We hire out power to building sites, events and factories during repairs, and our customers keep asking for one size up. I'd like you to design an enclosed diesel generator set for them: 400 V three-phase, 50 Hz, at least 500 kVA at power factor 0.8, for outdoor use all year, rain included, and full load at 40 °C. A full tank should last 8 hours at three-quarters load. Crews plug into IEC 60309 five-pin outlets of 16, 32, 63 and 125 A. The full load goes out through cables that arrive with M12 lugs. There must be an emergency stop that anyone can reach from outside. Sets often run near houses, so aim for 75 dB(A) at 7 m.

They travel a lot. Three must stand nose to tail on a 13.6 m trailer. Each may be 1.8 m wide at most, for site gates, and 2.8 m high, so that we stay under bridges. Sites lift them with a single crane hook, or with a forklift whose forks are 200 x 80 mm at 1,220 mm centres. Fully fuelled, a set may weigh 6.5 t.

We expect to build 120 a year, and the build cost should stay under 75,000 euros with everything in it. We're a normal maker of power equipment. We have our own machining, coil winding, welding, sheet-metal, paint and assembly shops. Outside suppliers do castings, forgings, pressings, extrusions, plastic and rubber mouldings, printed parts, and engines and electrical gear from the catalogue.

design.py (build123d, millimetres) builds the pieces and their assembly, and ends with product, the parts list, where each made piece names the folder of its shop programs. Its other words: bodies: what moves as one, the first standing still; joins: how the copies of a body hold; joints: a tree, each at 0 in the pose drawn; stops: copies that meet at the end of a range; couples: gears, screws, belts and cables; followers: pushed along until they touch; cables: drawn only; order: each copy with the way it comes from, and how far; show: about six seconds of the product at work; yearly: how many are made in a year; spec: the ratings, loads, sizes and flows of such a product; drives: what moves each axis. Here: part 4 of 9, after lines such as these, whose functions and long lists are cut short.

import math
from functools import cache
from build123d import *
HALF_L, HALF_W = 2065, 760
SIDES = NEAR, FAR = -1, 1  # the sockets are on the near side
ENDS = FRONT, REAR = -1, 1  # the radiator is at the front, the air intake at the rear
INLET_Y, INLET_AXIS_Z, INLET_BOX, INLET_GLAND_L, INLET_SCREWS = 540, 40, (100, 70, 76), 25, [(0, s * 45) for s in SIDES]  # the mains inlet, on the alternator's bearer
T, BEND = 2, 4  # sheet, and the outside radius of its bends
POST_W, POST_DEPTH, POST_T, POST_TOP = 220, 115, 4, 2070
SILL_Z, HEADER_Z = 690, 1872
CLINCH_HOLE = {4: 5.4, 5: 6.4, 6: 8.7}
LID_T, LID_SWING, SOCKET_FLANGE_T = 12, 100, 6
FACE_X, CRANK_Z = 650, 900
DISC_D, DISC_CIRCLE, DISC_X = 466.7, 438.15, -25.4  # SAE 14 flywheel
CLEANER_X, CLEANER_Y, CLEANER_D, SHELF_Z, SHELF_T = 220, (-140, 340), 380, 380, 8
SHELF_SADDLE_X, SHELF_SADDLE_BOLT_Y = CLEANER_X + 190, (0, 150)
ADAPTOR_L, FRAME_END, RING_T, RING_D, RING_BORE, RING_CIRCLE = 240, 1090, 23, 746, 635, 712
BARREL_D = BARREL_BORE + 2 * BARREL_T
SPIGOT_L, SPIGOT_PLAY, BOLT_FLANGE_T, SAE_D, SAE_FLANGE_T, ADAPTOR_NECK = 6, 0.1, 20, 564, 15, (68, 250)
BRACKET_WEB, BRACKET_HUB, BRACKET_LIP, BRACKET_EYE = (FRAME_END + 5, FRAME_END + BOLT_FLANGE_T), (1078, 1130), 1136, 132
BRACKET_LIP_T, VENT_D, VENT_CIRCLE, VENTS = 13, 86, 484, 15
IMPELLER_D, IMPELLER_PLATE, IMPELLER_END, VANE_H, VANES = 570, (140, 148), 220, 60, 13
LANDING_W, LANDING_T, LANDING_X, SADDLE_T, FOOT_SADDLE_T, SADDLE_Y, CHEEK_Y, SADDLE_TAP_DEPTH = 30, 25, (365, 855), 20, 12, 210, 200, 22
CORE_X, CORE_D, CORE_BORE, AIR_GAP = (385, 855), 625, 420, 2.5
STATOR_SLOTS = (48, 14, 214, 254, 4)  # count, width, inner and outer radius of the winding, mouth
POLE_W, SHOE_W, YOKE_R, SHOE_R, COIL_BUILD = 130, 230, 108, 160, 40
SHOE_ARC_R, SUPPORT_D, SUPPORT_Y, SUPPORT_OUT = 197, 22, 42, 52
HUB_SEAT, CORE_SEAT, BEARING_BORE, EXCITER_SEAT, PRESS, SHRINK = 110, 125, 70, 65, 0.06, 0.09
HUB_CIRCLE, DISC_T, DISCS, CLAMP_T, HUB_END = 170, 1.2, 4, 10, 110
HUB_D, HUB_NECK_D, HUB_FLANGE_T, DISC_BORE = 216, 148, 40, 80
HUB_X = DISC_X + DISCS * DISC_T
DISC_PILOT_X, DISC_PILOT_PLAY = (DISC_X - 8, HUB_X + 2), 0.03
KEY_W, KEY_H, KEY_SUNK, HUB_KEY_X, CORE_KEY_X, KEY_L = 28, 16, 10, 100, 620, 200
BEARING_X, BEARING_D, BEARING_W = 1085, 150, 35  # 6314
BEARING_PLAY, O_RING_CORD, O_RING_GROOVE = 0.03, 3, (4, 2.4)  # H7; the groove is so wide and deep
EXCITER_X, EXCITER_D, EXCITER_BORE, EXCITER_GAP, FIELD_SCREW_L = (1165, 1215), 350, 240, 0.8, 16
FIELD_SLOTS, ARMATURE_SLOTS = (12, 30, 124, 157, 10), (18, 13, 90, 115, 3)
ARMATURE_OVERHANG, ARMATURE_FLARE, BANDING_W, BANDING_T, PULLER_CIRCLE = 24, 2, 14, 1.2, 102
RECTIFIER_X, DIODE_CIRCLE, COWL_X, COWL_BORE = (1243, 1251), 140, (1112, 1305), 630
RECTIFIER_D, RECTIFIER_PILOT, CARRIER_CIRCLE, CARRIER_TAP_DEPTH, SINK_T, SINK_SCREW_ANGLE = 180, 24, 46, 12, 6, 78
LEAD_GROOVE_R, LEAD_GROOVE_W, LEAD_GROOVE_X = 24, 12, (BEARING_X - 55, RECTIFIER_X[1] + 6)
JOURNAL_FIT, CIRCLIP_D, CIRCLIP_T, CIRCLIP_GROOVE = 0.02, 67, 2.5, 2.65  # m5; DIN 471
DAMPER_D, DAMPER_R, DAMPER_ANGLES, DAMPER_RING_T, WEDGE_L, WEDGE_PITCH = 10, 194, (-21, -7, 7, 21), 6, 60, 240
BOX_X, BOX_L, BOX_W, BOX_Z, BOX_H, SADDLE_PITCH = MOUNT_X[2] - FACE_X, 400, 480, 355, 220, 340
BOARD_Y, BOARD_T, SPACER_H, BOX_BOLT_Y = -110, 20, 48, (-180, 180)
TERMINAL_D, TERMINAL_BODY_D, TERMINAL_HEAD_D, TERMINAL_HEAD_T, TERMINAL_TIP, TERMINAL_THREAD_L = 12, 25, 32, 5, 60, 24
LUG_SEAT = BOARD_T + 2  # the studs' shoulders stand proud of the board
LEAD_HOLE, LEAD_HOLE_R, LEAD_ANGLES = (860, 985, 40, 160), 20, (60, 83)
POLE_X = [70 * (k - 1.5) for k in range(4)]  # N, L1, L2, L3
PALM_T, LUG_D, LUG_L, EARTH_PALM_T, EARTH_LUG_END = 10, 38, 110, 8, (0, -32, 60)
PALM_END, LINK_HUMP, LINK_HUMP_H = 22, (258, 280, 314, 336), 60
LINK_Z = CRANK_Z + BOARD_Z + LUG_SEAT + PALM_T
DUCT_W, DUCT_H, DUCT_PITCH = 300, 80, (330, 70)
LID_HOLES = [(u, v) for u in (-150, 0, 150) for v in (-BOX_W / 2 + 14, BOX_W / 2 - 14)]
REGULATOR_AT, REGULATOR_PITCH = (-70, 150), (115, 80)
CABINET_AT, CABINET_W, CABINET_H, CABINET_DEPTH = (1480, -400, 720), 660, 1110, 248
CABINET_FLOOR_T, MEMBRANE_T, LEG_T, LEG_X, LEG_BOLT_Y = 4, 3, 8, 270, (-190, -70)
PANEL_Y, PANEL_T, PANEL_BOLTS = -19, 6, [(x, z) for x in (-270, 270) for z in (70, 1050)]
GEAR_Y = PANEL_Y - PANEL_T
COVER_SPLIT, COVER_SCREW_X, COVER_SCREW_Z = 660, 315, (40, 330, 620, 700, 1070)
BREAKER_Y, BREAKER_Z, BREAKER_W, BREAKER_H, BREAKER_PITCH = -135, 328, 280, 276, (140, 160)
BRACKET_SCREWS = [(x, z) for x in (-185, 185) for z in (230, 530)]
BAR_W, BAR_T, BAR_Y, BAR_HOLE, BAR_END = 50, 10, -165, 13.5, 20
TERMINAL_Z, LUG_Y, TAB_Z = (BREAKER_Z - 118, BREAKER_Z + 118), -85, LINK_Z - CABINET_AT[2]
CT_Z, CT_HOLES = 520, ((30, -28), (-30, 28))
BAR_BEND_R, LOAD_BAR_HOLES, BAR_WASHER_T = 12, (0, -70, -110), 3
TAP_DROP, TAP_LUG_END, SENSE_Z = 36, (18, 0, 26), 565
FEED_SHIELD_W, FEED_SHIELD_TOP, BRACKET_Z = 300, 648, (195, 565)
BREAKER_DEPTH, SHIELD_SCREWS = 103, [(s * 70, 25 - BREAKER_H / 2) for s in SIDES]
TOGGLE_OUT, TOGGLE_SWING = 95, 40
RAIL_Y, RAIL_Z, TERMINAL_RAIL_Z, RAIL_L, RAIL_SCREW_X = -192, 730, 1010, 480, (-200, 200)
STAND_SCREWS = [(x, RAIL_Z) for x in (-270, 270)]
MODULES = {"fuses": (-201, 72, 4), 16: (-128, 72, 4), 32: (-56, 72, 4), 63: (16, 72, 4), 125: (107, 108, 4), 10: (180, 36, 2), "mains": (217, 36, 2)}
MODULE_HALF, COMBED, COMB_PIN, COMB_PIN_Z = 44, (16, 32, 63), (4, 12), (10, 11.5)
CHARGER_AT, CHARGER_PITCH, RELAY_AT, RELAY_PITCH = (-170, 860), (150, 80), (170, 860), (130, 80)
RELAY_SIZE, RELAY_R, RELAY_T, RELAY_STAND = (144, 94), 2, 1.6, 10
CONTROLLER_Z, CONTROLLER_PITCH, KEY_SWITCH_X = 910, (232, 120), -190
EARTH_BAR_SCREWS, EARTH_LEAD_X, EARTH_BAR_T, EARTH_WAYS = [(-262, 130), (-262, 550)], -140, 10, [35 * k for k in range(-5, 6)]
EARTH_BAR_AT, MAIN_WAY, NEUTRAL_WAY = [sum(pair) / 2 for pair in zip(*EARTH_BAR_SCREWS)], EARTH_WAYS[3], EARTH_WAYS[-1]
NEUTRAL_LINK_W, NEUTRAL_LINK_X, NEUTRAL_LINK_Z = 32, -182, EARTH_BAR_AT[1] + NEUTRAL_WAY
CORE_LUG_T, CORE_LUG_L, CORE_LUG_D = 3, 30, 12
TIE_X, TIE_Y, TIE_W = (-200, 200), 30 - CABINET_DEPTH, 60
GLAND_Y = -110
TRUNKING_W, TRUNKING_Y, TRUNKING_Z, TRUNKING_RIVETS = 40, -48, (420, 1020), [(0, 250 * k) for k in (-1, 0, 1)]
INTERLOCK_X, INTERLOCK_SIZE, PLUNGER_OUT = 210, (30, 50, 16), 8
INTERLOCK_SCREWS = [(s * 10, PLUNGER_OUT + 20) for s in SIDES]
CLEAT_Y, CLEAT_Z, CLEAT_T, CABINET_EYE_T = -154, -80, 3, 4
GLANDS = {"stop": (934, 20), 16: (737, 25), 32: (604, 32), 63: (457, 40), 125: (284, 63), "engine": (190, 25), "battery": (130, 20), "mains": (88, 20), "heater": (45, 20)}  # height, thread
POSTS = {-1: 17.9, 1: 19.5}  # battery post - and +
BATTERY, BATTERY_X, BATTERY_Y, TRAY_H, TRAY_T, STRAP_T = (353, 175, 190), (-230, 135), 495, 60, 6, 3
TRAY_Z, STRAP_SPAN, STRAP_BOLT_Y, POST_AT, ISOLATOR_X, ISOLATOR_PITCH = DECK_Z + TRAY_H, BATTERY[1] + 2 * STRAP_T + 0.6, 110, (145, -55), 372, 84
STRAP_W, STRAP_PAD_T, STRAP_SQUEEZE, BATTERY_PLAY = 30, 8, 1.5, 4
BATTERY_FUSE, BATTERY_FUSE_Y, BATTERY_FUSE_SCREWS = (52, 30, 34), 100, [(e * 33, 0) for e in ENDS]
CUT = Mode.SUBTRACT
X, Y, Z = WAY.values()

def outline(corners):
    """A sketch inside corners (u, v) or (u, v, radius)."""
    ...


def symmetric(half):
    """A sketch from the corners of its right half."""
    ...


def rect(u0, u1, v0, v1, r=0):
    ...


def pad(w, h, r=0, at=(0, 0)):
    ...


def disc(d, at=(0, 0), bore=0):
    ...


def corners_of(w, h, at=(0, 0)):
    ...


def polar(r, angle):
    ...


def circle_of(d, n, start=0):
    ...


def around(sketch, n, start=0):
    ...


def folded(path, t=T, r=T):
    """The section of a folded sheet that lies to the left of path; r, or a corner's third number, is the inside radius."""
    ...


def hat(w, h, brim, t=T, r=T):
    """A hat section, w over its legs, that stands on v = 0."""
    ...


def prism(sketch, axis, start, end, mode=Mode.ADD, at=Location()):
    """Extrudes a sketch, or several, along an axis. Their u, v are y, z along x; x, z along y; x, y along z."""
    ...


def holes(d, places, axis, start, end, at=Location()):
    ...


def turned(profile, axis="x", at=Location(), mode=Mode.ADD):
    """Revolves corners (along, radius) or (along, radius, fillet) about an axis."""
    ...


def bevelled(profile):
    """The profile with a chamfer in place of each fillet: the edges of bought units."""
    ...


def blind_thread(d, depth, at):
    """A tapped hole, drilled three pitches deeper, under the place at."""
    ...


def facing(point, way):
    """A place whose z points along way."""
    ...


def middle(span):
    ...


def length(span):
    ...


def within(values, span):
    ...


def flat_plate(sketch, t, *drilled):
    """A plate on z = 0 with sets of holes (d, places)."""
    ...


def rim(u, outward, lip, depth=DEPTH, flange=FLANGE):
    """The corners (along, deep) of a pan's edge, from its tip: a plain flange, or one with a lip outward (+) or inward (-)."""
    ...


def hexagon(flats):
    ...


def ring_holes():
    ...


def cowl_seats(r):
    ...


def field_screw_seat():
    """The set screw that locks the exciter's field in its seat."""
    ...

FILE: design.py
def top_saddle(span, top, bolts):
    with BuildPart() as saddle:
        prism(rect(*span, 260, top), "x", -SADDLE_T / 2, SADDLE_T / 2)
        holes(BARREL_D, [(0, 0)], "x", -SADDLE_T, SADDLE_T)
        for y in bolts:
            blind_thread(8, SADDLE_TAP_DEPTH, Pos(0, y, top))
    return saddle.part


def make_box_saddle():
    return top_saddle((-SADDLE_Y, SADDLE_Y), BOX_Z, (*BOX_BOLT_Y, BOARD_Y))


def make_shelf_saddle():
    return top_saddle([y + s * 30 for s, y in zip(SIDES, SHELF_SADDLE_BOLT_Y)], SHELF_Z, SHELF_SADDLE_BOLT_Y)


def make_box_cheek():
    """It shuts the gap between the barrel and the terminal box."""
    high = BOX_Z - math.sqrt((BARREL_D / 2) ** 2 - (CHEEK_Y - POST_T) ** 2)
    return flat_plate(rect((SADDLE_T - SADDLE_PITCH) / 2, (SADDLE_PITCH - SADDLE_T) / 2, -high, 0), POST_T)


def slotted_core(d, bore, span, slots, gap):
    """A laminated ring with half-closed slots, whose mouths open on the air gap at this radius."""
    count, width, inner, outer, mouth = slots
    with BuildPart() as core:
        prism(disc(d, bore=bore), "x", *span)
        prism(around(rect(inner, outer, -width / 2, width / 2), count, 180 / count), "x", *span, CUT)
        prism(around(rect(min(inner, gap - 2), max(outer, gap + 2), -mouth / 2, mouth / 2), count, 180 / count), "x", *span, CUT)
    return core.part


def slot_winding(span, slots, overhang, flare):
    """The copper in the slots, with its liners and the wedges under the teeth's tips, and its two end windings."""
    count, width, inner, outer, _ = slots
    with BuildPart() as winding:
        prism(around(rect(inner, outer, -width / 2, width / 2), count, 180 / count), "x", span[0] - overhang / 4, span[1] + overhang / 4)
        for e, x in zip(ENDS, span):
            root, tip = x + e * overhang / 4, x + e * overhang
            turned([(root, inner - 1), (tip, inner - 1, overhang / 6), (tip, outer + flare, overhang / 6), (root, outer + 2)])
    return winding.part


def make_stator_core():
    return slotted_core(CORE_D, CORE_BORE, CORE_X, STATOR_SLOTS, CORE_BORE / 2)


def make_stator_winding():
    """Two layers, 8 bundles of 34 mm2 a slot, four paths: 16 turns a phase give 231 V at 0.8 T in the gap and 1.5 T in the yoke."""
    return slot_winding(CORE_X, STATOR_SLOTS, 100, 12)


def keyway_top(seat):
    return seat / 2 - KEY_SUNK + KEY_H + 0.4


def keyway(seat):
    return rect(-KEY_W / 2, KEY_W / 2, 0, keyway_top(seat))


def shaft_section(stock=0):
    """stock: what is left on the seats for the grinder."""
    spigot, hub, core, journal, tail = [d / 2 + stock for d in (DISC_BORE - DISC_PILOT_PLAY, HUB_SEAT + SHRINK, CORE_SEAT + SHRINK, BEARING_BORE + JOURNAL_FIT, EXCITER_SEAT + PRESS)]
    (nose, start), (face, end), groove, pilot = DISC_PILOT_X, RECTIFIER_X, BEARING_X + BEARING_W, (RECTIFIER_PILOT - SPIGOT_PLAY) / 2
    return [(nose, 0), (nose, spigot - 1), (nose + 2, spigot), (start, spigot),  # it centres the shaft in the coupling discs
            (start, hub - 2), (start + 4, hub), (IMPELLER_END, hub, 1.6), (IMPELLER_END, 61), (CORE_X[0] - 4, 61), (CORE_X[0], core), (CORE_X[1], core), (CORE_X[1], 70),
            (CORE_X[1] + 25, 70), (CORE_X[1] + 45, 50), (BEARING_X - 40, 50), (BEARING_X - 30, 42), (BEARING_X, 42), (BEARING_X, journal), (groove, journal),
            (groove, CIRCLIP_D / 2), (groove + CIRCLIP_GROOVE, CIRCLIP_D / 2), (groove + CIRCLIP_GROOVE, 34.9), (EXCITER_X[0] - 2, 34.9), (EXCITER_X[0], 34.4),
            (EXCITER_X[0], tail), (EXCITER_X[1], tail), (EXCITER_X[1] + 2, 32), (face, 32), (face, pilot), (end - 2, pilot), (end - 1, pilot - 1), (end - 1, 0)]


def carrier_holes():
    return circle_of(CARRIER_CIRCLE, 3, 30)


def make_rotor_shaft():
    with BuildPart() as shaft:
        turned(shaft_section())
        for x, seat in ((HUB_KEY_X, HUB_SEAT), (CORE_KEY_X, CORE_SEAT)):
            prism(pad(KEY_L, KEY_W, KEY_W / 2, (x, 0)), "z", seat / 2 - KEY_SUNK, seat, CUT)
        prism(pad(length(LEAD_GROOVE_X), LEAD_GROOVE_W, LEAD_GROOVE_W / 2, (middle(LEAD_GROOVE_X), 0)), "z", LEAD_GROOVE_R, CORE_SEAT, CUT)  # the field leads pass under the bearing
        for y, z in carrier_holes():
            blind_thread(6, CARRIER_TAP_DEPTH, facing((RECTIFIER_X[0], y, z), X))
    return shaft.part


def make_bearing_circlip():
    with BuildPart() as clip:
        prism(disc(CIRCLIP_D + 10, (0, -1.6)), "x", 0, CIRCLIP_T)
        prism(rect(-12, 12, 30, 41.5, 3), "x", 0, CIRCLIP_T)
        prism([disc(CIRCLIP_D), *[disc(3, (s * 7, 37.5)) for s in SIDES]], "x", 0, CIRCLIP_T, CUT)
        prism(rect(-3, 3, 0, CIRCLIP_D), "x", 0, CIRCLIP_T, CUT)
    return clip.part

def make_shaft_key():
    return flat_plate(pad(KEY_L, KEY_W, KEY_W / 2), KEY_H)  # DIN 6885 A


def hub_holes():
    return circle_of(HUB_CIRCLE, 8, 22.5)


def make_coupling_hub():
    bore, back = HUB_SEAT / 2, HUB_X + HUB_FLANGE_T
    with BuildPart() as hub:
        turned([(HUB_X, bore), (HUB_X, HUB_D / 2, 2), (back, HUB_D / 2, 2), (back, HUB_NECK_D / 2, 2), (HUB_END, HUB_NECK_D / 2, 2), (HUB_END, bore + 1), (HUB_END - 2, bore)])
        prism(keyway(HUB_SEAT), "x", HUB_X, HUB_END, CUT)
        holes(16, hub_holes(), "x", HUB_X, back)
    return hub.part


def coupling_disc(stock=0):
    """stock: what rim and bore have until they are ground in one set-up."""
    with BuildPart() as plate:
        prism(disc(DISC_D - SPIGOT_PLAY + 2 * stock, bore=DISC_BORE - 2 * stock), "x", 0, DISC_T)  # SAE 14 disc
        holes(13.5, circle_of(DISC_CIRCLE, 8), "x", 0, DISC_T)
        holes(16.5, hub_holes(), "x", 0, DISC_T)
    return plate.part


def make_coupling_disc():
    return coupling_disc()


def make_disc_clamp():
    with BuildPart() as ring:
        prism(disc(HUB_D, bore=DISC_BORE + 1), "x", -CLAMP_T, 0)
        holes(17, hub_holes(), "x", -CLAMP_T, 0)
    return ring.part


def impeller(section):
    """A hub and back plate of this section, with their vanes."""
    front = IMPELLER_PLATE[1]
    with BuildPart() as fan:
        turned(section)
        for vane in around(rect(170, IMPELLER_D / 2 - 6, -4.5, 4.5, 3), VANES):
            extrude(Plane.YZ.offset(front) * vane, VANE_H, taper=1.2)
        fillet([edge for root in fan.faces().filter_by(Plane.YZ).filter_by_position(Axis.X, front - 1, front + 1)[0].inner_wires() if len(root.edges()) > 1 for edge in root.edges()], 3)
    return fan.part


def impeller_skin(rim):
    """The cast faces, from one end of the hub over the rim's corners to the other."""
    back, front = IMPELLER_PLATE
    return [(HUB_END, 78), (back, 80, 5), *rim, (front, 80, 5), (IMPELLER_END, 77)]


def impeller_bore(stock=0):
    bore = HUB_SEAT / 2 - stock
    return [(IMPELLER_END, HUB_SEAT / 2 + 2), (IMPELLER_END - 2 - stock, bore), (HUB_END, bore)]


def make_rotor_fan():
    with BuildPart() as fan:
        add(impeller(impeller_skin([(x, IMPELLER_D / 2) for x in IMPELLER_PLATE]) + impeller_bore()))
        prism(keyway(HUB_SEAT), "x", HUB_END, IMPELLER_END, CUT)
    return fan.part


def damper_holes():
    return [polar(DAMPER_R, 90 * k + angle) for k in range(4) for angle in DAMPER_ANGLES]


def support_holes():
    return [tuple(Vector(SHOE_R + SUPPORT_D / 2, s * SUPPORT_Y).rotate(Axis.Z, 90 * k))[:2] for k in range(4) for s in SIDES]


def make_rotor_core():
    """The gap widens toward the tips of the shoes, for a sine wave."""
    shoe = (disc(2 * SHOE_ARC_R, (CORE_BORE / 2 - AIR_GAP - SHOE_ARC_R, 0)) & rect(SHOE_R, CORE_BORE, -SHOE_W / 2, SHOE_W / 2)).face()
    with BuildPart() as core:
        with BuildSketch(Plane.YZ.offset(CORE_X[0])):
            Rectangle(2 * YOKE_R, 2 * YOKE_R)
            with PolarLocations(YOKE_R, 4):
                Rectangle(SHOE_R - YOKE_R, POLE_W, align=(Align.MIN, Align.CENTER))
            add(around(shoe, 4))
            Circle(CORE_SEAT / 2, mode=CUT)
        extrude(amount=length(CORE_X))
        prism(keyway(CORE_SEAT), "x", *CORE_X, CUT)
        holes(DAMPER_D + 0.3, damper_holes(), "x", *CORE_X)
        holes(SUPPORT_D + 0.2, support_holes(), "x", *CORE_X)
    return core.part


def make_pole_coil():
    with BuildPart() as coil:
        prism(pad(length(CORE_X) + 20 + 2 * COIL_BUILD, POLE_W + 2 * COIL_BUILD, COIL_BUILD + 10), "z", YOKE_R, SHOE_R)
        prism(pad(length(CORE_X) + 20, POLE_W, 10), "z", YOKE_R, SHOE_R, CUT)
    return coil.part


def make_support_bar():
    """Two pass through each shoe, and bear the wrapped end turns of its coil."""
    return flat_plate(disc(SUPPORT_D), length(CORE_X) + 2 * SUPPORT_OUT)


def make_damper_bar():
    return flat_plate(disc(DAMPER_D), length(CORE_X) + 2 * DAMPER_RING_T + 4)


def make_damper_ring():
    """It joins the damper bars of all four shoes, clear of the coils."""
    shoes = around(rect(SHOE_R + 6, CORE_BORE, -85, 85, 8), 4)
    with BuildPart() as ring:
        with BuildSketch(Plane.YZ):
            Circle(CORE_BORE / 2)
            Circle(197, mode=CUT)
            add(shoes)
            Circle(CORE_BORE / 2 - AIR_GAP - 1, mode=Mode.INTERSECT)
        extrude(amount=DAMPER_RING_T)
        holes(DAMPER_D + 0.1, damper_holes(), "x", 0, DAMPER_RING_T)
        holes(SUPPORT_D + 3, support_holes(), "x", 0, DAMPER_RING_T)
    return ring.part


def wedge_section():
    """It bears on two coils, and is caught under the tips of their shoes."""
    side = POLE_W / 2 + COIL_BUILD
    half = [(side + 15, side), (SHOE_R, side), (SHOE_R, side + 8)]
    return half + [(v, u) for u, v in reversed(half)]


def make_pole_wedge():
    with BuildPart() as wedge:
        prism(outline(wedge_section()), "x", -WEDGE_L / 2, WEDGE_L / 2)
    return wedge.part


def make_bearing_inner():
    return flat_plate(disc(95.6, bore=BEARING_BORE), BEARING_W)


def make_bearing_outer():
    return flat_plate(disc(BEARING_D, bore=96.2), BEARING_W)


def make_bearing_o_ring():
    with BuildPart() as ring:
        Torus(BEARING_D / 2 + O_RING_GROOVE[1] - O_RING_CORD / 2, O_RING_CORD / 2)
    return ring.part


def bracket_rim():
    """The turned outside: pilot, flange and the cowl's seat."""
    pilot, lip, back = (RING_BORE - SPIGOT_PLAY) / 2, COWL_BORE / 2 - 0.3, BRACKET_WEB[1]
    return [(FRAME_END - SPIGOT_L, pilot - 1), (FRAME_END - SPIGOT_L + 1, pilot), (FRAME_END, pilot), (FRAME_END, RING_D / 2), (back, RING_D / 2), (back, lip), (BRACKET_LIP, lip)]


def bracket_seat():
    """The bore that the exciter's field is pressed into."""
    (start, end), seat = EXCITER_X, (EXCITER_D - SHRINK) / 2
    return [(end, seat + 1), (end - 2, seat), (start, seat), (start, EXCITER_D / 2 - 6)]


def bracket_bore():
    """The bearing's seat: the outer ring slides as the shaft grows, and an O-ring keeps it from creeping round."""
    (start, end), floor, bore, (wide, deep) = BRACKET_HUB, BEARING_X + BEARING_W + 3, (BEARING_D + BEARING_PLAY) / 2, O_RING_GROOVE
    near, far = [BEARING_X + (BEARING_W + s * wide) / 2 for s in SIDES]
    return [(end, BRACKET_EYE / 2), (floor, BRACKET_EYE / 2), (floor, bore), (far, bore), (far, bore + deep), (near, bore + deep), (near, bore), (start + 2, bore), (start, bore + 1)]


def bracket_front():
    """The cast face toward the stator, from the hub to the pilot."""
    return [(BRACKET_HUB[0], 95), (BRACKET_WEB[0], 97, 5), (BRACKET_WEB[0], 290, 4), (FRAME_END - SPIGOT_L, 292)]


def bracket_back():
    """The cast face from the cowl's lip to the exciter's housing."""
    lip = COWL_BORE / 2 - BRACKET_LIP_T
    return [(BRACKET_LIP, lip), (BRACKET_WEB[1], lip - 1, 5), (BRACKET_WEB[1], EXCITER_D / 2 + 18, 5), (EXCITER_X[1], EXCITER_D / 2 + 15)]


def bracket_well():
    """The cast face from that housing to the hub."""
    return [(BRACKET_WEB[1], EXCITER_D / 2 - 8, 5), (BRACKET_WEB[1], 97, 5), (BRACKET_HUB[1], 95)]


def make_end_bracket():
    with BuildPart() as bracket:
        turned(bracket_front() + bracket_rim() + bracket_back() + bracket_seat() + bracket_well() + bracket_bore())
        holes(VENT_D, circle_of(VENT_CIRCLE, VENTS), "x", *BRACKET_WEB)
        holes(13.5, ring_holes(), "x", FRAME_END, BRACKET_WEB[1])
        for place in cowl_seats(COWL_BORE / 2):
            holes(6, [(0, 0)], "z", -16, 1, place)
        holes(8, [(0, 0)], "z", -FIELD_SCREW_L - 1, 1, field_screw_seat())
    return bracket.part


def make_exciter_field_core():
    return slotted_core(EXCITER_D, EXCITER_BORE, EXCITER_X, FIELD_SLOTS, EXCITER_BORE / 2)


def make_exciter_field_winding():
    return slot_winding(EXCITER_X, FIELD_SLOTS, 40, 4)


def exciter_rotor_stack():
    return slotted_core(EXCITER_BORE - 2 * EXCITER_GAP, EXCITER_SEAT, EXCITER_X, ARMATURE_SLOTS, EXCITER_BORE / 2 - EXCITER_GAP)


def make_exciter_rotor_core():
    """Its two M10 threads take a puller: it comes off ahead of the end bracket when the bearing is changed."""
    with BuildPart() as core:
        add(exciter_rotor_stack())
        holes(10, circle_of(PULLER_CIRCLE, 2), "x", *EXCITER_X)
    return core.part


def make_exciter_rotor_winding():
    return slot_winding(EXCITER_X, ARMATURE_SLOTS, ARMATURE_OVERHANG, ARMATURE_FLARE)


def make_exciter_banding():
    """Glass tape round each end winding, cured with the varnish."""
    bore = 2 * (ARMATURE_SLOTS[3] + ARMATURE_FLARE)
    return flat_plate(disc(bore + 2 * BANDING_T, bore=bore), BANDING_W)


def sink_holes(*sides):
    return [polar(DIODE_CIRCLE / 2, 90 - 90 * side + s * SINK_SCREW_ANGLE) for side in sides for s in SIDES]


def rectifier_holes():
    """Size and places: for the plates' screws, the shaft's screws, the diodes' studs and the field leads."""
    return [(4, sink_holes(*SIDES)), (6.6, carrier_holes()), (9, circle_of(DIODE_CIRCLE, 6)), (LEAD_GROOVE_W, [(0, LEAD_GROOVE_R + 3)])]


def make_rectifier_disc():
    with BuildPart() as carrier:
        prism(disc(RECTIFIER_D, bore=RECTIFIER_PILOT), "x", *RECTIFIER_X)
        for d, places in rectifier_holes():
            holes(d, places, "x", *RECTIFIER_X)
    return carrier.part


def make_rectifier_plate():
    """Heat sink and pole of three diodes: one is plus, the other minus."""
    with BuildPart() as plate:
        prism(disc(DIODE_CIRCLE + 36, bore=DIODE_CIRCLE - 36), "x", 0, SINK_T)
        prism(rect(-RECTIFIER_D, 6, -RECTIFIER_D, RECTIFIER_D), "x", 0, SINK_T, CUT)
        holes(8, circle_of(DIODE_CIRCLE, 6), "x", 0, SINK_T)
        holes(4.5, sink_holes(FAR), "x", 0, SINK_T)
    return plate.part


def make_varistor():
    """It bridges the two plates, under their lower screws."""
    reach = sink_holes(FAR)[0][0]
    with BuildPart() as varistor:
        prism(pad(2 * reach + 10, 10, 5), "x", 0, 1)
        prism(pad(16, 22, 4), "x", 0, 8)
        holes(4.5, [(s * reach, 0) for s in SIDES], "x", 0, 1)
    return varistor.part


def make_diode():
    with BuildPart() as diode:
        prism(hexagon(17), "z", 0, 4)
        turned([(-11, 0), (-11, 4), (4, 4), (4, 7), (11, 7), (11, 2), (18, 2), (18, 0)], "z")
    return diode.part


def make_cowl_band():
    with BuildPart() as band:
        prism(disc(COWL_BORE + 2 * T, bore=COWL_BORE), "x", *COWL_X)
        prism([Rot(Z=a) * rect(COWL_BORE / 2 - 5, COWL_BORE / 2 + 5, -4, 4) for a in range(195, 346, 3)], "x", BRACKET_LIP + 14, COWL_X[1] - 14, CUT)
        for place in cowl_seats(COWL_BORE / 2):
            holes(7, [(0, 0)], "z", -2, 4, place)
    return band.part


def make_cowl_grille():
    slots = [(110 * i, 14 * k) for i in range(-2, 3) for k in range(-20, 21)]
    with BuildPart() as grille:
        prism(disc(COWL_BORE + 2 * T), "x", 0, T)
        prism([pad(100, 8, 0, (u, v)) for u, v in slots if math.hypot(abs(u) + 50, v) < COWL_BORE / 2 - 12], "x", 0, T, CUT)
    return grille.part


def duct_opening(z, start, end):
    prism(pad(DUCT_W, DUCT_H, 15, (0, z)), "y", start, end, CUT)
    holes(CLINCH_HOLE[5], corners_of(*DUCT_PITCH, (0, z)), "y", start, end)


def make_terminal_box():
    with BuildPart() as box:
        prism(folded(rim(-BOX_W / 2, -1, -25, BOX_H) + rim(BOX_W / 2, 1, -25, BOX_H)[::-1]), "x", T - BOX_L / 2, BOX_L / 2 - T)
        prism(Pos(-BOX_X, 0) * rect(*LEAD_HOLE, LEAD_HOLE_R), "z", 0, T, CUT)
        holes(9, [(e * SADDLE_PITCH / 2, y) for e in ENDS for y in (*BOX_BOLT_Y, BOARD_Y)], "z", 0, T)
        holes(CLINCH_HOLE[5], corners_of(*REGULATOR_PITCH, REGULATOR_AT), "z", 0, T)
        holes(CLINCH_HOLE[5], LID_HOLES, "z", BOX_H - T, BOX_H)
        duct_opening(LINK_Z + LUG_D / 2 - CRANK_Z - BOX_Z, -BOX_W / 2, T - BOX_W / 2)
    return box.part


def make_lead_grommet():
    """It keeps the stator's leads off the edge of their opening."""
    long, wide = length(LEAD_HOLE[:2]), length(LEAD_HOLE[2:])
    with BuildPart() as grommet:
        for grow, start, end, mode in ((4, T, T + 2, Mode.ADD), (0, 0, T, Mode.ADD), (0.7, -3, 0, Mode.ADD), (-1.5, -3, T + 2, CUT)):
            prism(pad(long + 2 * grow, wide + 2 * grow, LEAD_HOLE_R + grow), "z", start, end, mode)
    return grommet.part


def make_box_end():
    return flat_plate(rect(-BOX_W / 2, BOX_W / 2, 0, BOX_H, BEND), T)


def make_terminal_lid():
    return flat_plate(pad(BOX_L, BOX_W, 4), T, (6, LID_HOLES))


def make_board_spacer():
    return flat_plate(disc(20, bore=10), SPACER_H)


def make_terminal_board():
    return flat_plate(pad(SADDLE_PITCH + 36, 65), BOARD_T, (TERMINAL_BODY_D, [(x, 0) for x in POLE_X]), (9, [(e * SADDLE_PITCH / 2, 0) for e in ENDS]))


def terminal_profile():
    """The corners (height, radius) of a terminal stud, from its tip to its head."""
    shank, body = TERMINAL_D / 2, (TERMINAL_BODY_D + PRESS) / 2
    return [(TERMINAL_TIP, shank - 1.2), (TERMINAL_TIP - 1.2, shank), (LUG_SEAT, shank), (LUG_SEAT, body - 0.4), (LUG_SEAT - 1.5, body), (0, body), (0, TERMINAL_HEAD_D / 2)]


def make_terminal_stud():
    """Its knurled body is pressed into the board from below. Lug and link are clamped between its shoulder and the nut, so the laminate bears none of the contact force."""
    with BuildPart() as stud:
        turned([(TERMINAL_TIP, 0), *terminal_profile(), (-TERMINAL_HEAD_T, TERMINAL_HEAD_D / 2), (-TERMINAL_HEAD_T, 0)], "z")
    return stud.part


def make_cable_lug():
    """Lug M12 for 400 mm2: its barrel points to +y."""
    with BuildPart() as lug:
        prism(rect(-BAR_W / 2, BAR_W / 2, -PALM_END, 42, 8), "z", 0, PALM_T)
        turned([(30, 0), (30, 12), (44, LUG_D / 2), (LUG_L, LUG_D / 2), (LUG_L, 14), (LUG_L - 5, 14), (LUG_L - 5, 0)], "y", Pos(0, 0, LUG_D / 2))
        holes(13, [(0, 0)], "z", 0, PALM_T)
    return lug.part


def make_flexible_link():
    """Sleeved copper braid with pressed palms, from a feed bar to the terminal board; its hump is the slack for the set's rocking."""
    span = BOARD_Y - CABINET_AT[1] - LUG_Y
    with BuildPart() as link:
        prism(folded([(-PALM_END, 0), *zip(LINK_HUMP, (0, LINK_HUMP_H, LINK_HUMP_H, 0)), (span + PALM_END, 0)], PALM_T, 15), "x", -BAR_W / 2, BAR_W / 2)
        holes(13, [(0, 0), (0, span)], "z", 0, PALM_T)
    return link.part


def flanged_unit(pitch, height):
    """A potted or cased unit with cooling ribs, on a flange with four holes."""
    with BuildPart() as unit:
        prism(pad(pitch[0] + 16, pitch[1] + 20, 5), "z", 0, 4)
        prism(pad(pitch[0] - 18, pitch[1] + 20, 5), "z", 4, height)
        prism([pad(4, pitch[1], 0, (10 * k, 0)) for k in range(-3, 4)], "z", height - 5, height, CUT)
        holes(5.5, corners_of(*pitch), "z", 0, 4)
    return unit.part


def make_voltage_regulator():
    return flanged_unit(REGULATOR_PITCH, 32)


def make_cable_boot():
    """A pleated rubber duct from the terminal box, which shakes, to the cabinet."""
    long = -BOX_W / 2 - CABINET_AT[1]
    with BuildPart() as boot:
        prism(pad(DUCT_W + 6, DUCT_H + 6, 18), "y", 0, long)
        for y in (0, long - 4):
            prism(pad(DUCT_W + 50, DUCT_H + 30, 10), "y", y, y + 4)
        for y in (50, 75, 100):
            prism(pad(DUCT_W + 14, DUCT_H + 24, 22), "y", y, y + 10)
            prism(pad(DUCT_W + 8, DUCT_H + 18, 19), "y", y + 3, y + 7, CUT)
        prism(pad(DUCT_W, DUCT_H, 15), "y", 0, long, CUT)
        holes(5.5, corners_of(*DUCT_PITCH), "y", 0, long)
    return boot.part


# ---------------------------------------------------------------- cabinet
def make_cabinet_shell():
    half, front = CABINET_W / 2, -CABINET_DEPTH
    with BuildPart() as shell:
        prism(folded([(half - 26, front), (half, front), (half, 0), (-half, 0), (-half, front), (26 - half, front)]), "z", 0, CABINET_H)
        duct_opening(TAB_Z + LUG_D / 2, -T, 0)
        holes(CLINCH_HOLE[5], [(s * COVER_SCREW_X, z) for s in SIDES for z in COVER_SCREW_Z], "y", front, front + T)
        for z, size in GLANDS.values():
            holes(size + 0.3, [(GLAND_Y, z)], "x", -half, T - half)
        holes(3.1, [(TRUNKING_Y, middle(TRUNKING_Z) + v) for _, v in TRUNKING_RIVETS], "x", -half, half)
    return shell.part


def make_cabinet_floor():
    with BuildPart() as floor:
        prism(rect(-CABINET_W / 2, CABINET_W / 2, -CABINET_DEPTH, 0, BEND), "z", -CABINET_FLOOR_T, 0)
        prism(pad(320, 110, 20, (0, BAR_Y)), "z", -CABINET_FLOOR_T, 0, CUT)
        holes(10, [(s * LEG_X, y) for s in SIDES for y in LEG_BOLT_Y], "z", -CABINET_FLOOR_T, 0)
        holes(4, [(INTERLOCK_X + u, v - CABINET_DEPTH) for u, v in INTERLOCK_SCREWS], "z", -CABINET_FLOOR_T, 0)
    return floor.part


def make_cable_membrane():
    """A rubber sheet with a slit under each pole, for the load cables."""
    with BuildPart() as membrane:
        prism(pad(360, 140, 20), "z", 0, MEMBRANE_T)
        prism([pad(3, 90, 0, (x, 0)) for x in POLE_X], "z", 0, MEMBRANE_T, CUT)
        holes(22, [(EARTH_LEAD_X, 0)], "z", 0, MEMBRANE_T)
    return membrane.part


def make_cabinet_top():
    return flat_plate(rect(-CABINET_W / 2, CABINET_W / 2, -CABINET_DEPTH, 0, BEND), T, (CLINCH_HOLE[6], [(x, TIE_Y) for x in TIE_X]))


def make_cabinet_tie():
    """Spot-welded in the header over the door, it keeps the cabinet from swaying in transport."""
    wall, rise = 12 - HALF_W - CABINET_AT[1] - TIE_Y, HEADER_Z - CABINET_AT[2] - CABINET_H
    with BuildPart() as tie:
        prism(folded([(wall, rise), (-25 - rise, rise), (-25, 0), (25, 0)]), "x", -TIE_W / 2, TIE_W / 2)
        prism(pad(7, 15, 3.5), "z", 0, T, CUT)
    return tie.part


def make_cabinet_eye():
    return flat_plate(symmetric([(30, -40, 4), (30, 55, 25)]), CABINET_EYE_T, (26, [(0, 27)]))


def make_trunking():
    """Wiring duct: its fingers keep the wires in, and let each out where it is wanted."""
    half, long = TRUNKING_W / 2, length(TRUNKING_Z) / 2
    with BuildPart() as duct:
        prism(folded([(-6, TRUNKING_W), (-half, TRUNKING_W), (-half, 0), (half, 0), (half, TRUNKING_W), (6, TRUNKING_W)], T, 1), "y", -long, long)
        prism([pad(2 * TRUNKING_W, 10, 0, (0, 50 * k)) for k in range(-5, 6)], "z", 8, TRUNKING_W, CUT)
        holes(3.1, TRUNKING_RIVETS, "z", 0, T)
    return duct.part


def make_interlock_switch():
    wide, long, high = INTERLOCK_SIZE
    with BuildPart() as switch:
        prism(rect(-wide / 2, wide / 2, PLUNGER_OUT, PLUNGER_OUT + long, 2), "z", 0, high)
        holes(8.1, [(0, high / 2)], "y", PLUNGER_OUT, PLUNGER_OUT + 14)
        holes(4.5, INTERLOCK_SCREWS, "z", 0, high)
    return switch.part


def make_interlock_plunger():
    """Drawn pressed in by the breaker cover, with 2 of its travel to spare."""
    with BuildPart() as plunger:
        turned([(0, 0), (0, 4, 1.5), (PLUNGER_OUT + 12, 4), (PLUNGER_OUT + 12, 0)], "y", Pos(Z=INTERLOCK_SIZE[2] / 2))
    return plunger.part


def make_plate_boss():
    return flat_plate(disc(20, bore=8), -PANEL_Y - T)


def make_mounting_plate():
    rail = [(x, TERMINAL_RAIL_Z) for x in RAIL_SCREW_X]
    with BuildPart() as plate:
        prism(rect(-295, 295, 40, CABINET_H - 30, 6), "z", 0, PANEL_T)
        prism(pad(DUCT_W, DUCT_H, 15, (0, TAB_Z + LUG_D / 2)), "z", 0, PANEL_T, CUT)
        holes(10, PANEL_BOLTS, "z", 0, PANEL_T)
        holes(6, BRACKET_SCREWS + STAND_SCREWS + EARTH_BAR_SCREWS, "z", 0, PANEL_T)
        holes(5, rail + corners_of(*CHARGER_PITCH, CHARGER_AT), "z", 0, PANEL_T)
        holes(4, corners_of(*RELAY_PITCH, RELAY_AT), "z", 0, PANEL_T)
    return plate.part


def make_earth_bar():
    pitch, heavy = EARTH_BAR_SCREWS[1][1] - EARTH_BAR_SCREWS[0][1], (MAIN_WAY, NEUTRAL_WAY)
    return flat_plate(pad(40, pitch + 30), EARTH_BAR_T, (6.6, [(0, s * pitch / 2) for s in SIDES]), (8, [(0, v) for v in EARTH_WAYS if v not in heavy]), (12, [(0, v) for v in heavy]))


def make_neutral_link():
    """It earths the star point: from the neutral bar, ahead of the breaker, to the earth bar."""
    face, seat = BAR_Y - BAR_T, GEAR_Y - EARTH_BAR_T
    path = [(POLE_X[0] + BAR_END, face), (NEUTRAL_LINK_X, face), (NEUTRAL_LINK_X, seat), (EARTH_BAR_AT[0] - BAR_END, seat)]
    with BuildPart() as link:
        prism(folded(path, EARTH_PALM_T, BAR_BEND_R), "z", -NEUTRAL_LINK_W / 2, NEUTRAL_LINK_W / 2)
        holes(BAR_HOLE, [(POLE_X[0], 0), (EARTH_BAR_AT[0], 0)], "y", face - EARTH_PALM_T, seat)
    return link.part


def make_earth_lug():
    """An angled lug for 240 mm2: its barrel stands off the bar."""
    u, v, high = EARTH_LUG_END
    with BuildPart() as lug:
        prism(rect(-16, 16, v, 16, 5), "z", 0, EARTH_PALM_T)
        prism(disc(29, (u, v)), "z", 0, high + 5)
        holes(21.5, [(u, v)], "z", high, high + 5)
        holes(13, [(0, 0)], "z", 0, EARTH_PALM_T)
    return lug.part


def make_earth_core_lug():
    """Lug M8: its barrel points to +x."""
    r = CORE_LUG_D / 2
    with BuildPart() as lug:
        prism(rect(-9, 16, -8, 8, 4), "z", 0, CORE_LUG_T)
        turned([(11, 0), (11, r - 2), (15, r), (CORE_LUG_L + 2, r), (CORE_LUG_L + 2, r - 1), (CORE_LUG_L, r - 1), (CORE_LUG_L, 0)], at=Pos(Z=r + 0.5))
        holes(8.4, [(0, 0)], "z", 0, CORE_LUG_T)
    return lug.part


def make_tap_lug():
    """An angled lug M8: its barrel stands off the bar."""
    u, v, high = TAP_LUG_END
    with BuildPart() as lug:
        prism(rect(-9, u, -8, 8, 4), "z", 0, CORE_LUG_T)
        prism(disc(CORE_LUG_D, (u, v)), "z", 0, high + 2)
        holes(CORE_LUG_D - 2, [(u, v)], "z", high, high + 2)
        holes(8.4, [(0, 0)], "z", 0, CORE_LUG_T)
    return lug.part


def make_breaker_bracket():
    high = GEAR_Y - BREAKER_Y
    with BuildPart() as bracket:
        prism(hat(330, high, 38, PANEL_T, PANEL_T), "y", *BRACKET_Z)
        holes(7, BRACKET_SCREWS, "z", 0, PANEL_T)
        holes(6, corners_of(*BREAKER_PITCH, (0, BREAKER_Z)), "z", high - PANEL_T, high)
        holes(4, [(x + u, CT_Z + v) for x in POLE_X[1:] for u, v in CT_HOLES], "z", high - PANEL_T, high)
    return bracket.part


def make_main_breaker():
    seat, swing = BREAKER_Y - BAR_Y, TOGGLE_SWING / 2
    with BuildPart() as breaker:
        prism(pad(BREAKER_W, BREAKER_H, 4), "z", 0, BREAKER_DEPTH)
        prism(pad(130, 110, 6), "z", BREAKER_DEPTH, BREAKER_DEPTH + 16)
        prism([pad(BAR_W + 4, 88, 0, (x, s * BREAKER_H / 2)) for x in POLE_X for s in SIDES], "z", seat, BREAKER_DEPTH, CUT)
        holes(12, [(x, z - BREAKER_Z) for x in POLE_X for z in TERMINAL_Z], "z", seat - 24, seat)
        holes(6.6, corners_of(*BREAKER_PITCH), "z", 0, 50)
        holes(13, corners_of(*BREAKER_PITCH), "z", 50, BREAKER_DEPTH)
        holes(4, SHIELD_SCREWS + feed_shield_holes(), "z", BREAKER_DEPTH - 10, BREAKER_DEPTH)
        for angle in (-swing, 0, swing):
            prism(Pos(0, TOGGLE_OUT) * Rot(Z=angle) * rect(-8, 8, 0, 60), "x", -15.1, 15.1, CUT)
        holes(24.2, [(0, TOGGLE_OUT)], "x", -15.1, 15.1)
        holes(8.1, [(0, TOGGLE_OUT)], "x", -25.1, 25.1)
    return breaker.part


def make_breaker_toggle():
    with BuildPart() as toggle:
        prism(Rot(Z=TOGGLE_SWING / 2) * outline([(-8, 0), (8, 0), (8, 58, 4), (-8, 58, 4)]), "x", -15, 15)
        prism(disc(24), "x", -15, 15)
        prism(disc(8), "x", -25, 25)
    return toggle.part


def make_feed_bar():
    top, reach = TAB_Z - TERMINAL_Z[1], LUG_Y - BAR_Y
    with BuildPart() as bar:
        prism(folded([(reach + BAR_END, top), (-BAR_T, top), (-BAR_T, -BAR_END)], BAR_T, BAR_BEND_R), "x", -BAR_W / 2, BAR_W / 2)
        holes(BAR_HOLE, [(0, 0)], "y", -BAR_T, 0)
        holes(BAR_HOLE, [(0, reach)], "z", top - BAR_T, top)
        holes(6, [(0, SENSE_Z - TERMINAL_Z[1])], "y", -BAR_T, 0)
    return bar.part


def make_neutral_bar():
    with BuildPart() as bar:
        add(make_feed_bar())
        holes(12, [(0, NEUTRAL_LINK_Z - TERMINAL_Z[1])], "y", -BAR_T, 0)
    return bar.part


def make_load_bar():
    """Bar end 50, with a thread for the sockets' supply."""
    return flat_plate(rect(-BAR_W / 2, BAR_W / 2, LOAD_BAR_HOLES[-1] - BAR_END, BAR_END), BAR_T, (BAR_HOLE, [(0, v) for v in LOAD_BAR_HOLES]), (8, [(0, -TAP_DROP)]))


def make_bar_washer():
    """Drawn flat, as it is when tight."""
    return flat_plate(disc(29, bore=13), BAR_WASHER_T)


def make_load_shield():
    """It keeps fingers off the load bars while the cover is off."""
    return flat_plate(rect(-BREAKER_W / 2, BREAKER_W / 2, 60 - BREAKER_Z, 50 - BREAKER_H / 2, 6), T, (4.5, SHIELD_SCREWS))


def feed_shield_holes():
    return [(u, -v) for u, v in SHIELD_SCREWS]


def make_feed_shield():
    """A hood over the feed bars, which are live whenever the engine runs. The neutral link and the sensing wires pass its slots."""
    half, foot, top, back = FEED_SHIELD_W / 2, BREAKER_H / 2 - 50, FEED_SHIELD_TOP - BREAKER_Z, BREAKER_Y - GEAR_Y - BREAKER_DEPTH + BEND
    link, clear = NEUTRAL_LINK_Z - BREAKER_Z, NEUTRAL_LINK_W / 2 + 3
    with BuildPart() as shield:
        prism(folded([(half, back), (half, T), (-half, T), (-half, back)]), "y", foot, top - BEND)
        prism(rect(foot, BRACKET_Z[1] - BREAKER_Z + BEND, back, T - BREAKER_DEPTH), "x", -half, half, CUT)
        prism(rect(link - 4, link + 4, back, -10, 3), "x", -half, half, CUT)
        prism(rect(link - clear, link + clear, back, -52, 3), "x", -half, 0, CUT)
        prism(folded([(top, back), (top, T), (foot, T)]), "x", BEND - half, half - BEND)
        holes(4.5, feed_shield_holes(), "z", 0, T)
    return shield.part


def make_mains_inlet():
    """An IEC 60309 surface inlet, 16 A, three poles, with its own terminal box and gland; its mouth points to +x."""
    earth, *poles = circle_of(17.5, 3, -90)
    (long, wide, high), axis = INLET_BOX, Pos(INLET_BOX[0] / 2, 0, INLET_AXIS_Z)
    with BuildPart() as inlet:
        prism(pad(long, wide, 8), "z", 0, high)
        prism(pad(20, wide + 36, 8), "z", 0, SOCKET_FLANGE_T)
        prism(disc(24), "x", -long - INLET_GLAND_L, -long, at=axis)
        prism(disc(43.5), "x", 0, 55, at=axis)
        prism(rect(-3, 3, -25.2, -20), "x", 43, 53, at=axis)
        holes(37.9, [(0, 0)], "x", 18, 55, axis)
        prism([disc(7, earth), *[disc(5, at) for at in poles]], "x", 18, 54, at=axis)
        holes(5.5, INLET_SCREWS, "z", 0, SOCKET_FLANGE_T)
    return inlet.part


def make_current_transformer():
    window = BREAKER_Y - BAR_Y + BAR_T / 2
    with BuildPart() as transformer:
        prism(rect(-34, 34, 0, 72, 4), "y", -20, 20)
        prism(pad(69, 70, 3), "z", 0, 4)
        prism(pad(BAR_W + 2, BAR_T + 2, 0, (0, window)), "y", -20, 20, CUT)  # CT window
        holes(4.5, CT_HOLES, "z", 0, 4)
    return transformer.part


def make_rail_stand():
    high = GEAR_Y - RAIL_Y
    with BuildPart() as stand:
        prism(hat(500, high, 38), "y", -30, 30)
        holes(7, [(x, 0) for x, _ in STAND_SCREWS], "z", 0, T)
        holes(CLINCH_HOLE[5], [(x, 0) for x in RAIL_SCREW_X], "z", high - T, high)
    return stand.part


def make_din_rail():
    with BuildPart() as rail:  # DIN rail 35 x 7.5
        prism(folded([(-17.5, 6.5), (-13.5, 6.5), (-13.5, 0), (13.5, 0), (13.5, 6.5), (17.5, 6.5)], 1, 0.8), "x", -RAIL_L / 2, RAIL_L / 2)
        prism([pad(15, 5.3, 2.65, (25 * k, 0)) for k in range(-8, 9)], "z", 0, 1, CUT)
    return rail.part


def din_foot(width):
    """DIN foot: its floor, z = 0, lies on the lips; the catches have lead-ins."""
    prism(symmetric([(17.65, -5), (16.5, -2), (16.5, -1.1), (17.65, -1.1), (17.65, 0)]), "x", -width / 2, width / 2, CUT)


def poles_of(width, count):
    return [width * ((k + 0.5) / count - 0.5) for k in range(count)]


def make_modular_breaker(use):
    """Each pole has a cage for a cable at both ends, and at the top a second terminal, drawn shut, for a comb."""
    _, width, count = MODULES[use]
    with BuildPart() as breaker:
        prism(symmetric([(MODULE_HALF, -5), (MODULE_HALF, 44, 3), (22.5, 44), (22.5, 62, 2)]), "x", -width / 2, width / 2)
        prism(rect(-12, -4, 60, 72, 2), "x", 4 - width / 2, width / 2 - 4)
        din_foot(width)
        holes(7, [(x, s * 34) for x in poles_of(width, count) for s in SIDES], "z", 36, 44)
        prism([pad(7, 2 * COMB_PIN[1] + 2, 0, (x, MODULE_HALF)) for x in poles_of(width, count)], "z", *COMB_PIN_Z, CUT)
    return breaker.part


def make_comb_busbar():
    """It feeds the 32 and 16 A breakers from the 63 A breaker's terminals."""
    width, count = [sum(MODULES[amps][k] for amps in COMBED) for k in (1, 2)]
    with BuildPart() as comb:
        prism(rect(MODULE_HALF, MODULE_HALF + 14, 2, 20, 2), "x", -width / 2, width / 2)
        prism([pad(*COMB_PIN, 0, (x, MODULE_HALF - COMB_PIN[1] / 2)) for x in poles_of(width, count)], "z", *COMB_PIN_Z)
    return comb.part


def make_terminal_strip():
    with BuildPart() as strip:
        prism(symmetric([(26, -5), (26, 26), (14, 40)]), "x", -96, 96)
        din_foot(192)
        holes(4, [(8 * (k + 0.5), s * 9) for k in range(-12, 12) for s in SIDES], "z", 32, 40)
    return strip.part


def make_battery_charger():
    return flanged_unit(CHARGER_PITCH, 65)


def make_relay_board():
    """The bare board. Four 10 A relays with their diodes and lamps, and four terminal blocks, are soldered to it."""
    return flat_plate(pad(*RELAY_SIZE, RELAY_R), RELAY_T, (4.3, corners_of(*RELAY_PITCH)))


def make_relay_spacer():
    return flat_plate(disc(8, bore=4.3), RELAY_STAND)


def cabinet_cover(span, *openings):
    with BuildPart() as cover:
        prism(rect(-CABINET_W / 2, CABINET_W / 2, span[0] + 1, span[1] - 1, BEND), "z", 0, T)
        holes(6, [(s * COVER_SCREW_X, z) for s in SIDES for z in within(COVER_SCREW_Z, span)], "z", 0, T)
        prism(list(openings), "z", 0, T, CUT)
    return cover.part


def make_breaker_cover():
    return cabinet_cover((0, COVER_SPLIT), pad(133, 113, 6, (0, BREAKER_Z)))


def make_control_fascia():
    edges = [x + s * (width / 2 + 1) for x, width, _ in MODULES.values() for s in SIDES]
    studs = [disc(4.5, at) for at in corners_of(*CONTROLLER_PITCH, (0, CONTROLLER_Z))]
    return cabinet_cover((COVER_SPLIT, CABINET_H), pad(220, 160, 2, (0, CONTROLLER_Z)), rect(min(edges), max(edges), RAIL_Z - 23, RAIL_Z + 23),
                         disc(22.5, (KEY_SWITCH_X, CONTROLLER_Z)), *studs)

def make_controller():
    keys = [(-92 + 36 * k, -62) for k in range(6)]
    with BuildPart() as controller:
        prism(symmetric([(122.5, -92, 16), (122.5, 84, 22), (0, 94, 600)]), "z", 0, 10)
        fillet(controller.faces().sort_by(Axis.Z)[-1].edges(), 3)
        prism(pad(218, 158, 4), "z", -42, 0)
        prism([pad(84, 46, 2, (-6, 24)), pad(48, 42, 2, (78, 24))], "z", 8.5, 10, CUT)  # display and lamp legend
        prism([disc(17, at) for at in keys] + [disc(11, (-90, v)) for v in (-26, 30)] + [disc(9, (u - 6, v - 26)) for u, v in circle_of(22, 4)], "z", 10, 11.5)
        holes(4, corners_of(*CONTROLLER_PITCH), "z", 0, 7.5)
    return controller.part


def make_key_switch():
    with BuildPart() as switch:
        turned([(5, 0), (5, 13), (0, 14.5), (0, 11), (-16, 11), (-16, 10), (-50, 10), (-50, 0)], "z")  # 22 mm device
        prism(pad(6, 26, 2), "z", 5, 14)
    return switch.part


def make_gland(size):
    with BuildPart() as gland:
        prism(hexagon(size + 5), "z", 0, 6)
        turned(bevelled([(-10, 0), (-10, size / 2), (6, size / 2), (6, size / 2 + 2), (28, size / 2 + 2, 5), (28, 0)]), "z")
        holes(0.7 * size, [(0, 0)], "z", -10, 28)
    return gland.part


def make_gland_nut(size):
    return flat_plate(hexagon(size + 6), 5, (size, [(0, 0)]))


# ---------------------------------------------------------------- batteries
def post_profile(d):
    """A battery post: 17 high, tapered 1 in 9."""
    return [(0, 0), (0, d / 2), (17, d / 2 - 17 / 18), (17, 0)]


def make_battery():
    long, wide, high = BATTERY
    with BuildPart() as battery:
        prism(pad(long, wide, 8), "z", 0, high)
        prism([pad(80, 80, 6, (s * POST_AT[0], POST_AT[1])) for s in SIDES], "z", high - 20, high, CUT)
        for s, d in POSTS.items():
            turned(post_profile(d), "z", Pos(s * POST_AT[0], POST_AT[1], high - 20))
        holes(22, [(54 * (k - 2.5), 30) for k in range(6)], "z", high - 1.5, high)
    return battery.part


def make_post_clamp(d):
    with BuildPart() as clamp:
        prism(disc(30), "z", 1, 16)
        prism(rect(-8, 8, -42, 0, 2), "z", 1, 16)
        turned(post_profile(d), "z", mode=CUT)
    return clamp.part


def make_battery_strap():
    with BuildPart() as strap:
        prism(hat(STRAP_SPAN, BATTERY[2] + STRAP_PAD_T - STRAP_SQUEEZE + STRAP_T, 32, STRAP_T, STRAP_T), "x", -STRAP_W / 2, STRAP_W / 2)
        holes(7, [(0, s * STRAP_BOLT_Y) for s in SIDES], "z", 0, STRAP_T)
    return strap.part


def make_strap_pad():
    """Drawn free: the strap's bolts squeeze it on the battery, and it takes up what the two scatter in height."""
    return flat_plate(pad(STRAP_W, BATTERY[1] - 10, 2), STRAP_PAD_T)


def make_battery_isolator():
    with BuildPart() as switch:
        prism(pad(70, ISOLATOR_PITCH + 18, 10), "z", 0, 6)
        prism(pad(66, 66, 12), "z", 6, 50)
        turned([(50, 0), (50, 6.05), (36.1, 6.05), (36.1, 9.1), (29.9, 9.1), (29.9, 0)], "z", mode=CUT)
        prism(rect(-3, 22, -3, 22), "z", 29.9, 36.1, CUT)
        holes(5.5, [(0, s * ISOLATOR_PITCH / 2) for s in SIDES], "z", 0, 6)
    return switch.part


def make_isolator_key():
    with BuildPart() as key:
        turned([(30, 0), (30, 9), (36, 9), (36, 6), (50.1, 6), (50.1, 22), (56, 22, 2), (56, 0)], "z")
        prism(rect(0, 18, -3, 3), "z", 30, 36)
        prism(pad(56, 12, 5), "z", 56, 74)
    return key.part


def make_battery_fuse():
    """It guards the control feed from where that leaves the starter's cable."""
    long, wide, high = BATTERY_FUSE
    with BuildPart() as holder:
        prism(pad(long + 28, 16, 7), "z", 0, 4)
        prism(pad(long, wide, 3), "z", 0, high)
        holes(5.5, BATTERY_FUSE_SCREWS, "z", 0, 4)
    return holder.part


# ---------------------------------------------------------------- standard parts
HEXAGONS = {5: (8, 3.5, 4.7), 6: (10, 4, 5.2), 8: (13, 5.3, 6.8), 10: (16, 6.4, 8.4), 12: (18, 7.5, 10.8), 16: (24, 10, 14.8)}  # across flats, head, nut
PAN_HEADS = {4: (8, 3.1), 5: (9.5, 3.7), 6: (12, 4.6)}
SERRATED = {5: 11.8, 8: 18, 10: 22, 12: 26, 16: 35}  # across the flange
CLINCH_BODIES = {4: (7.9, 2), 5: (8.7, 2), 6: (11, 4)}
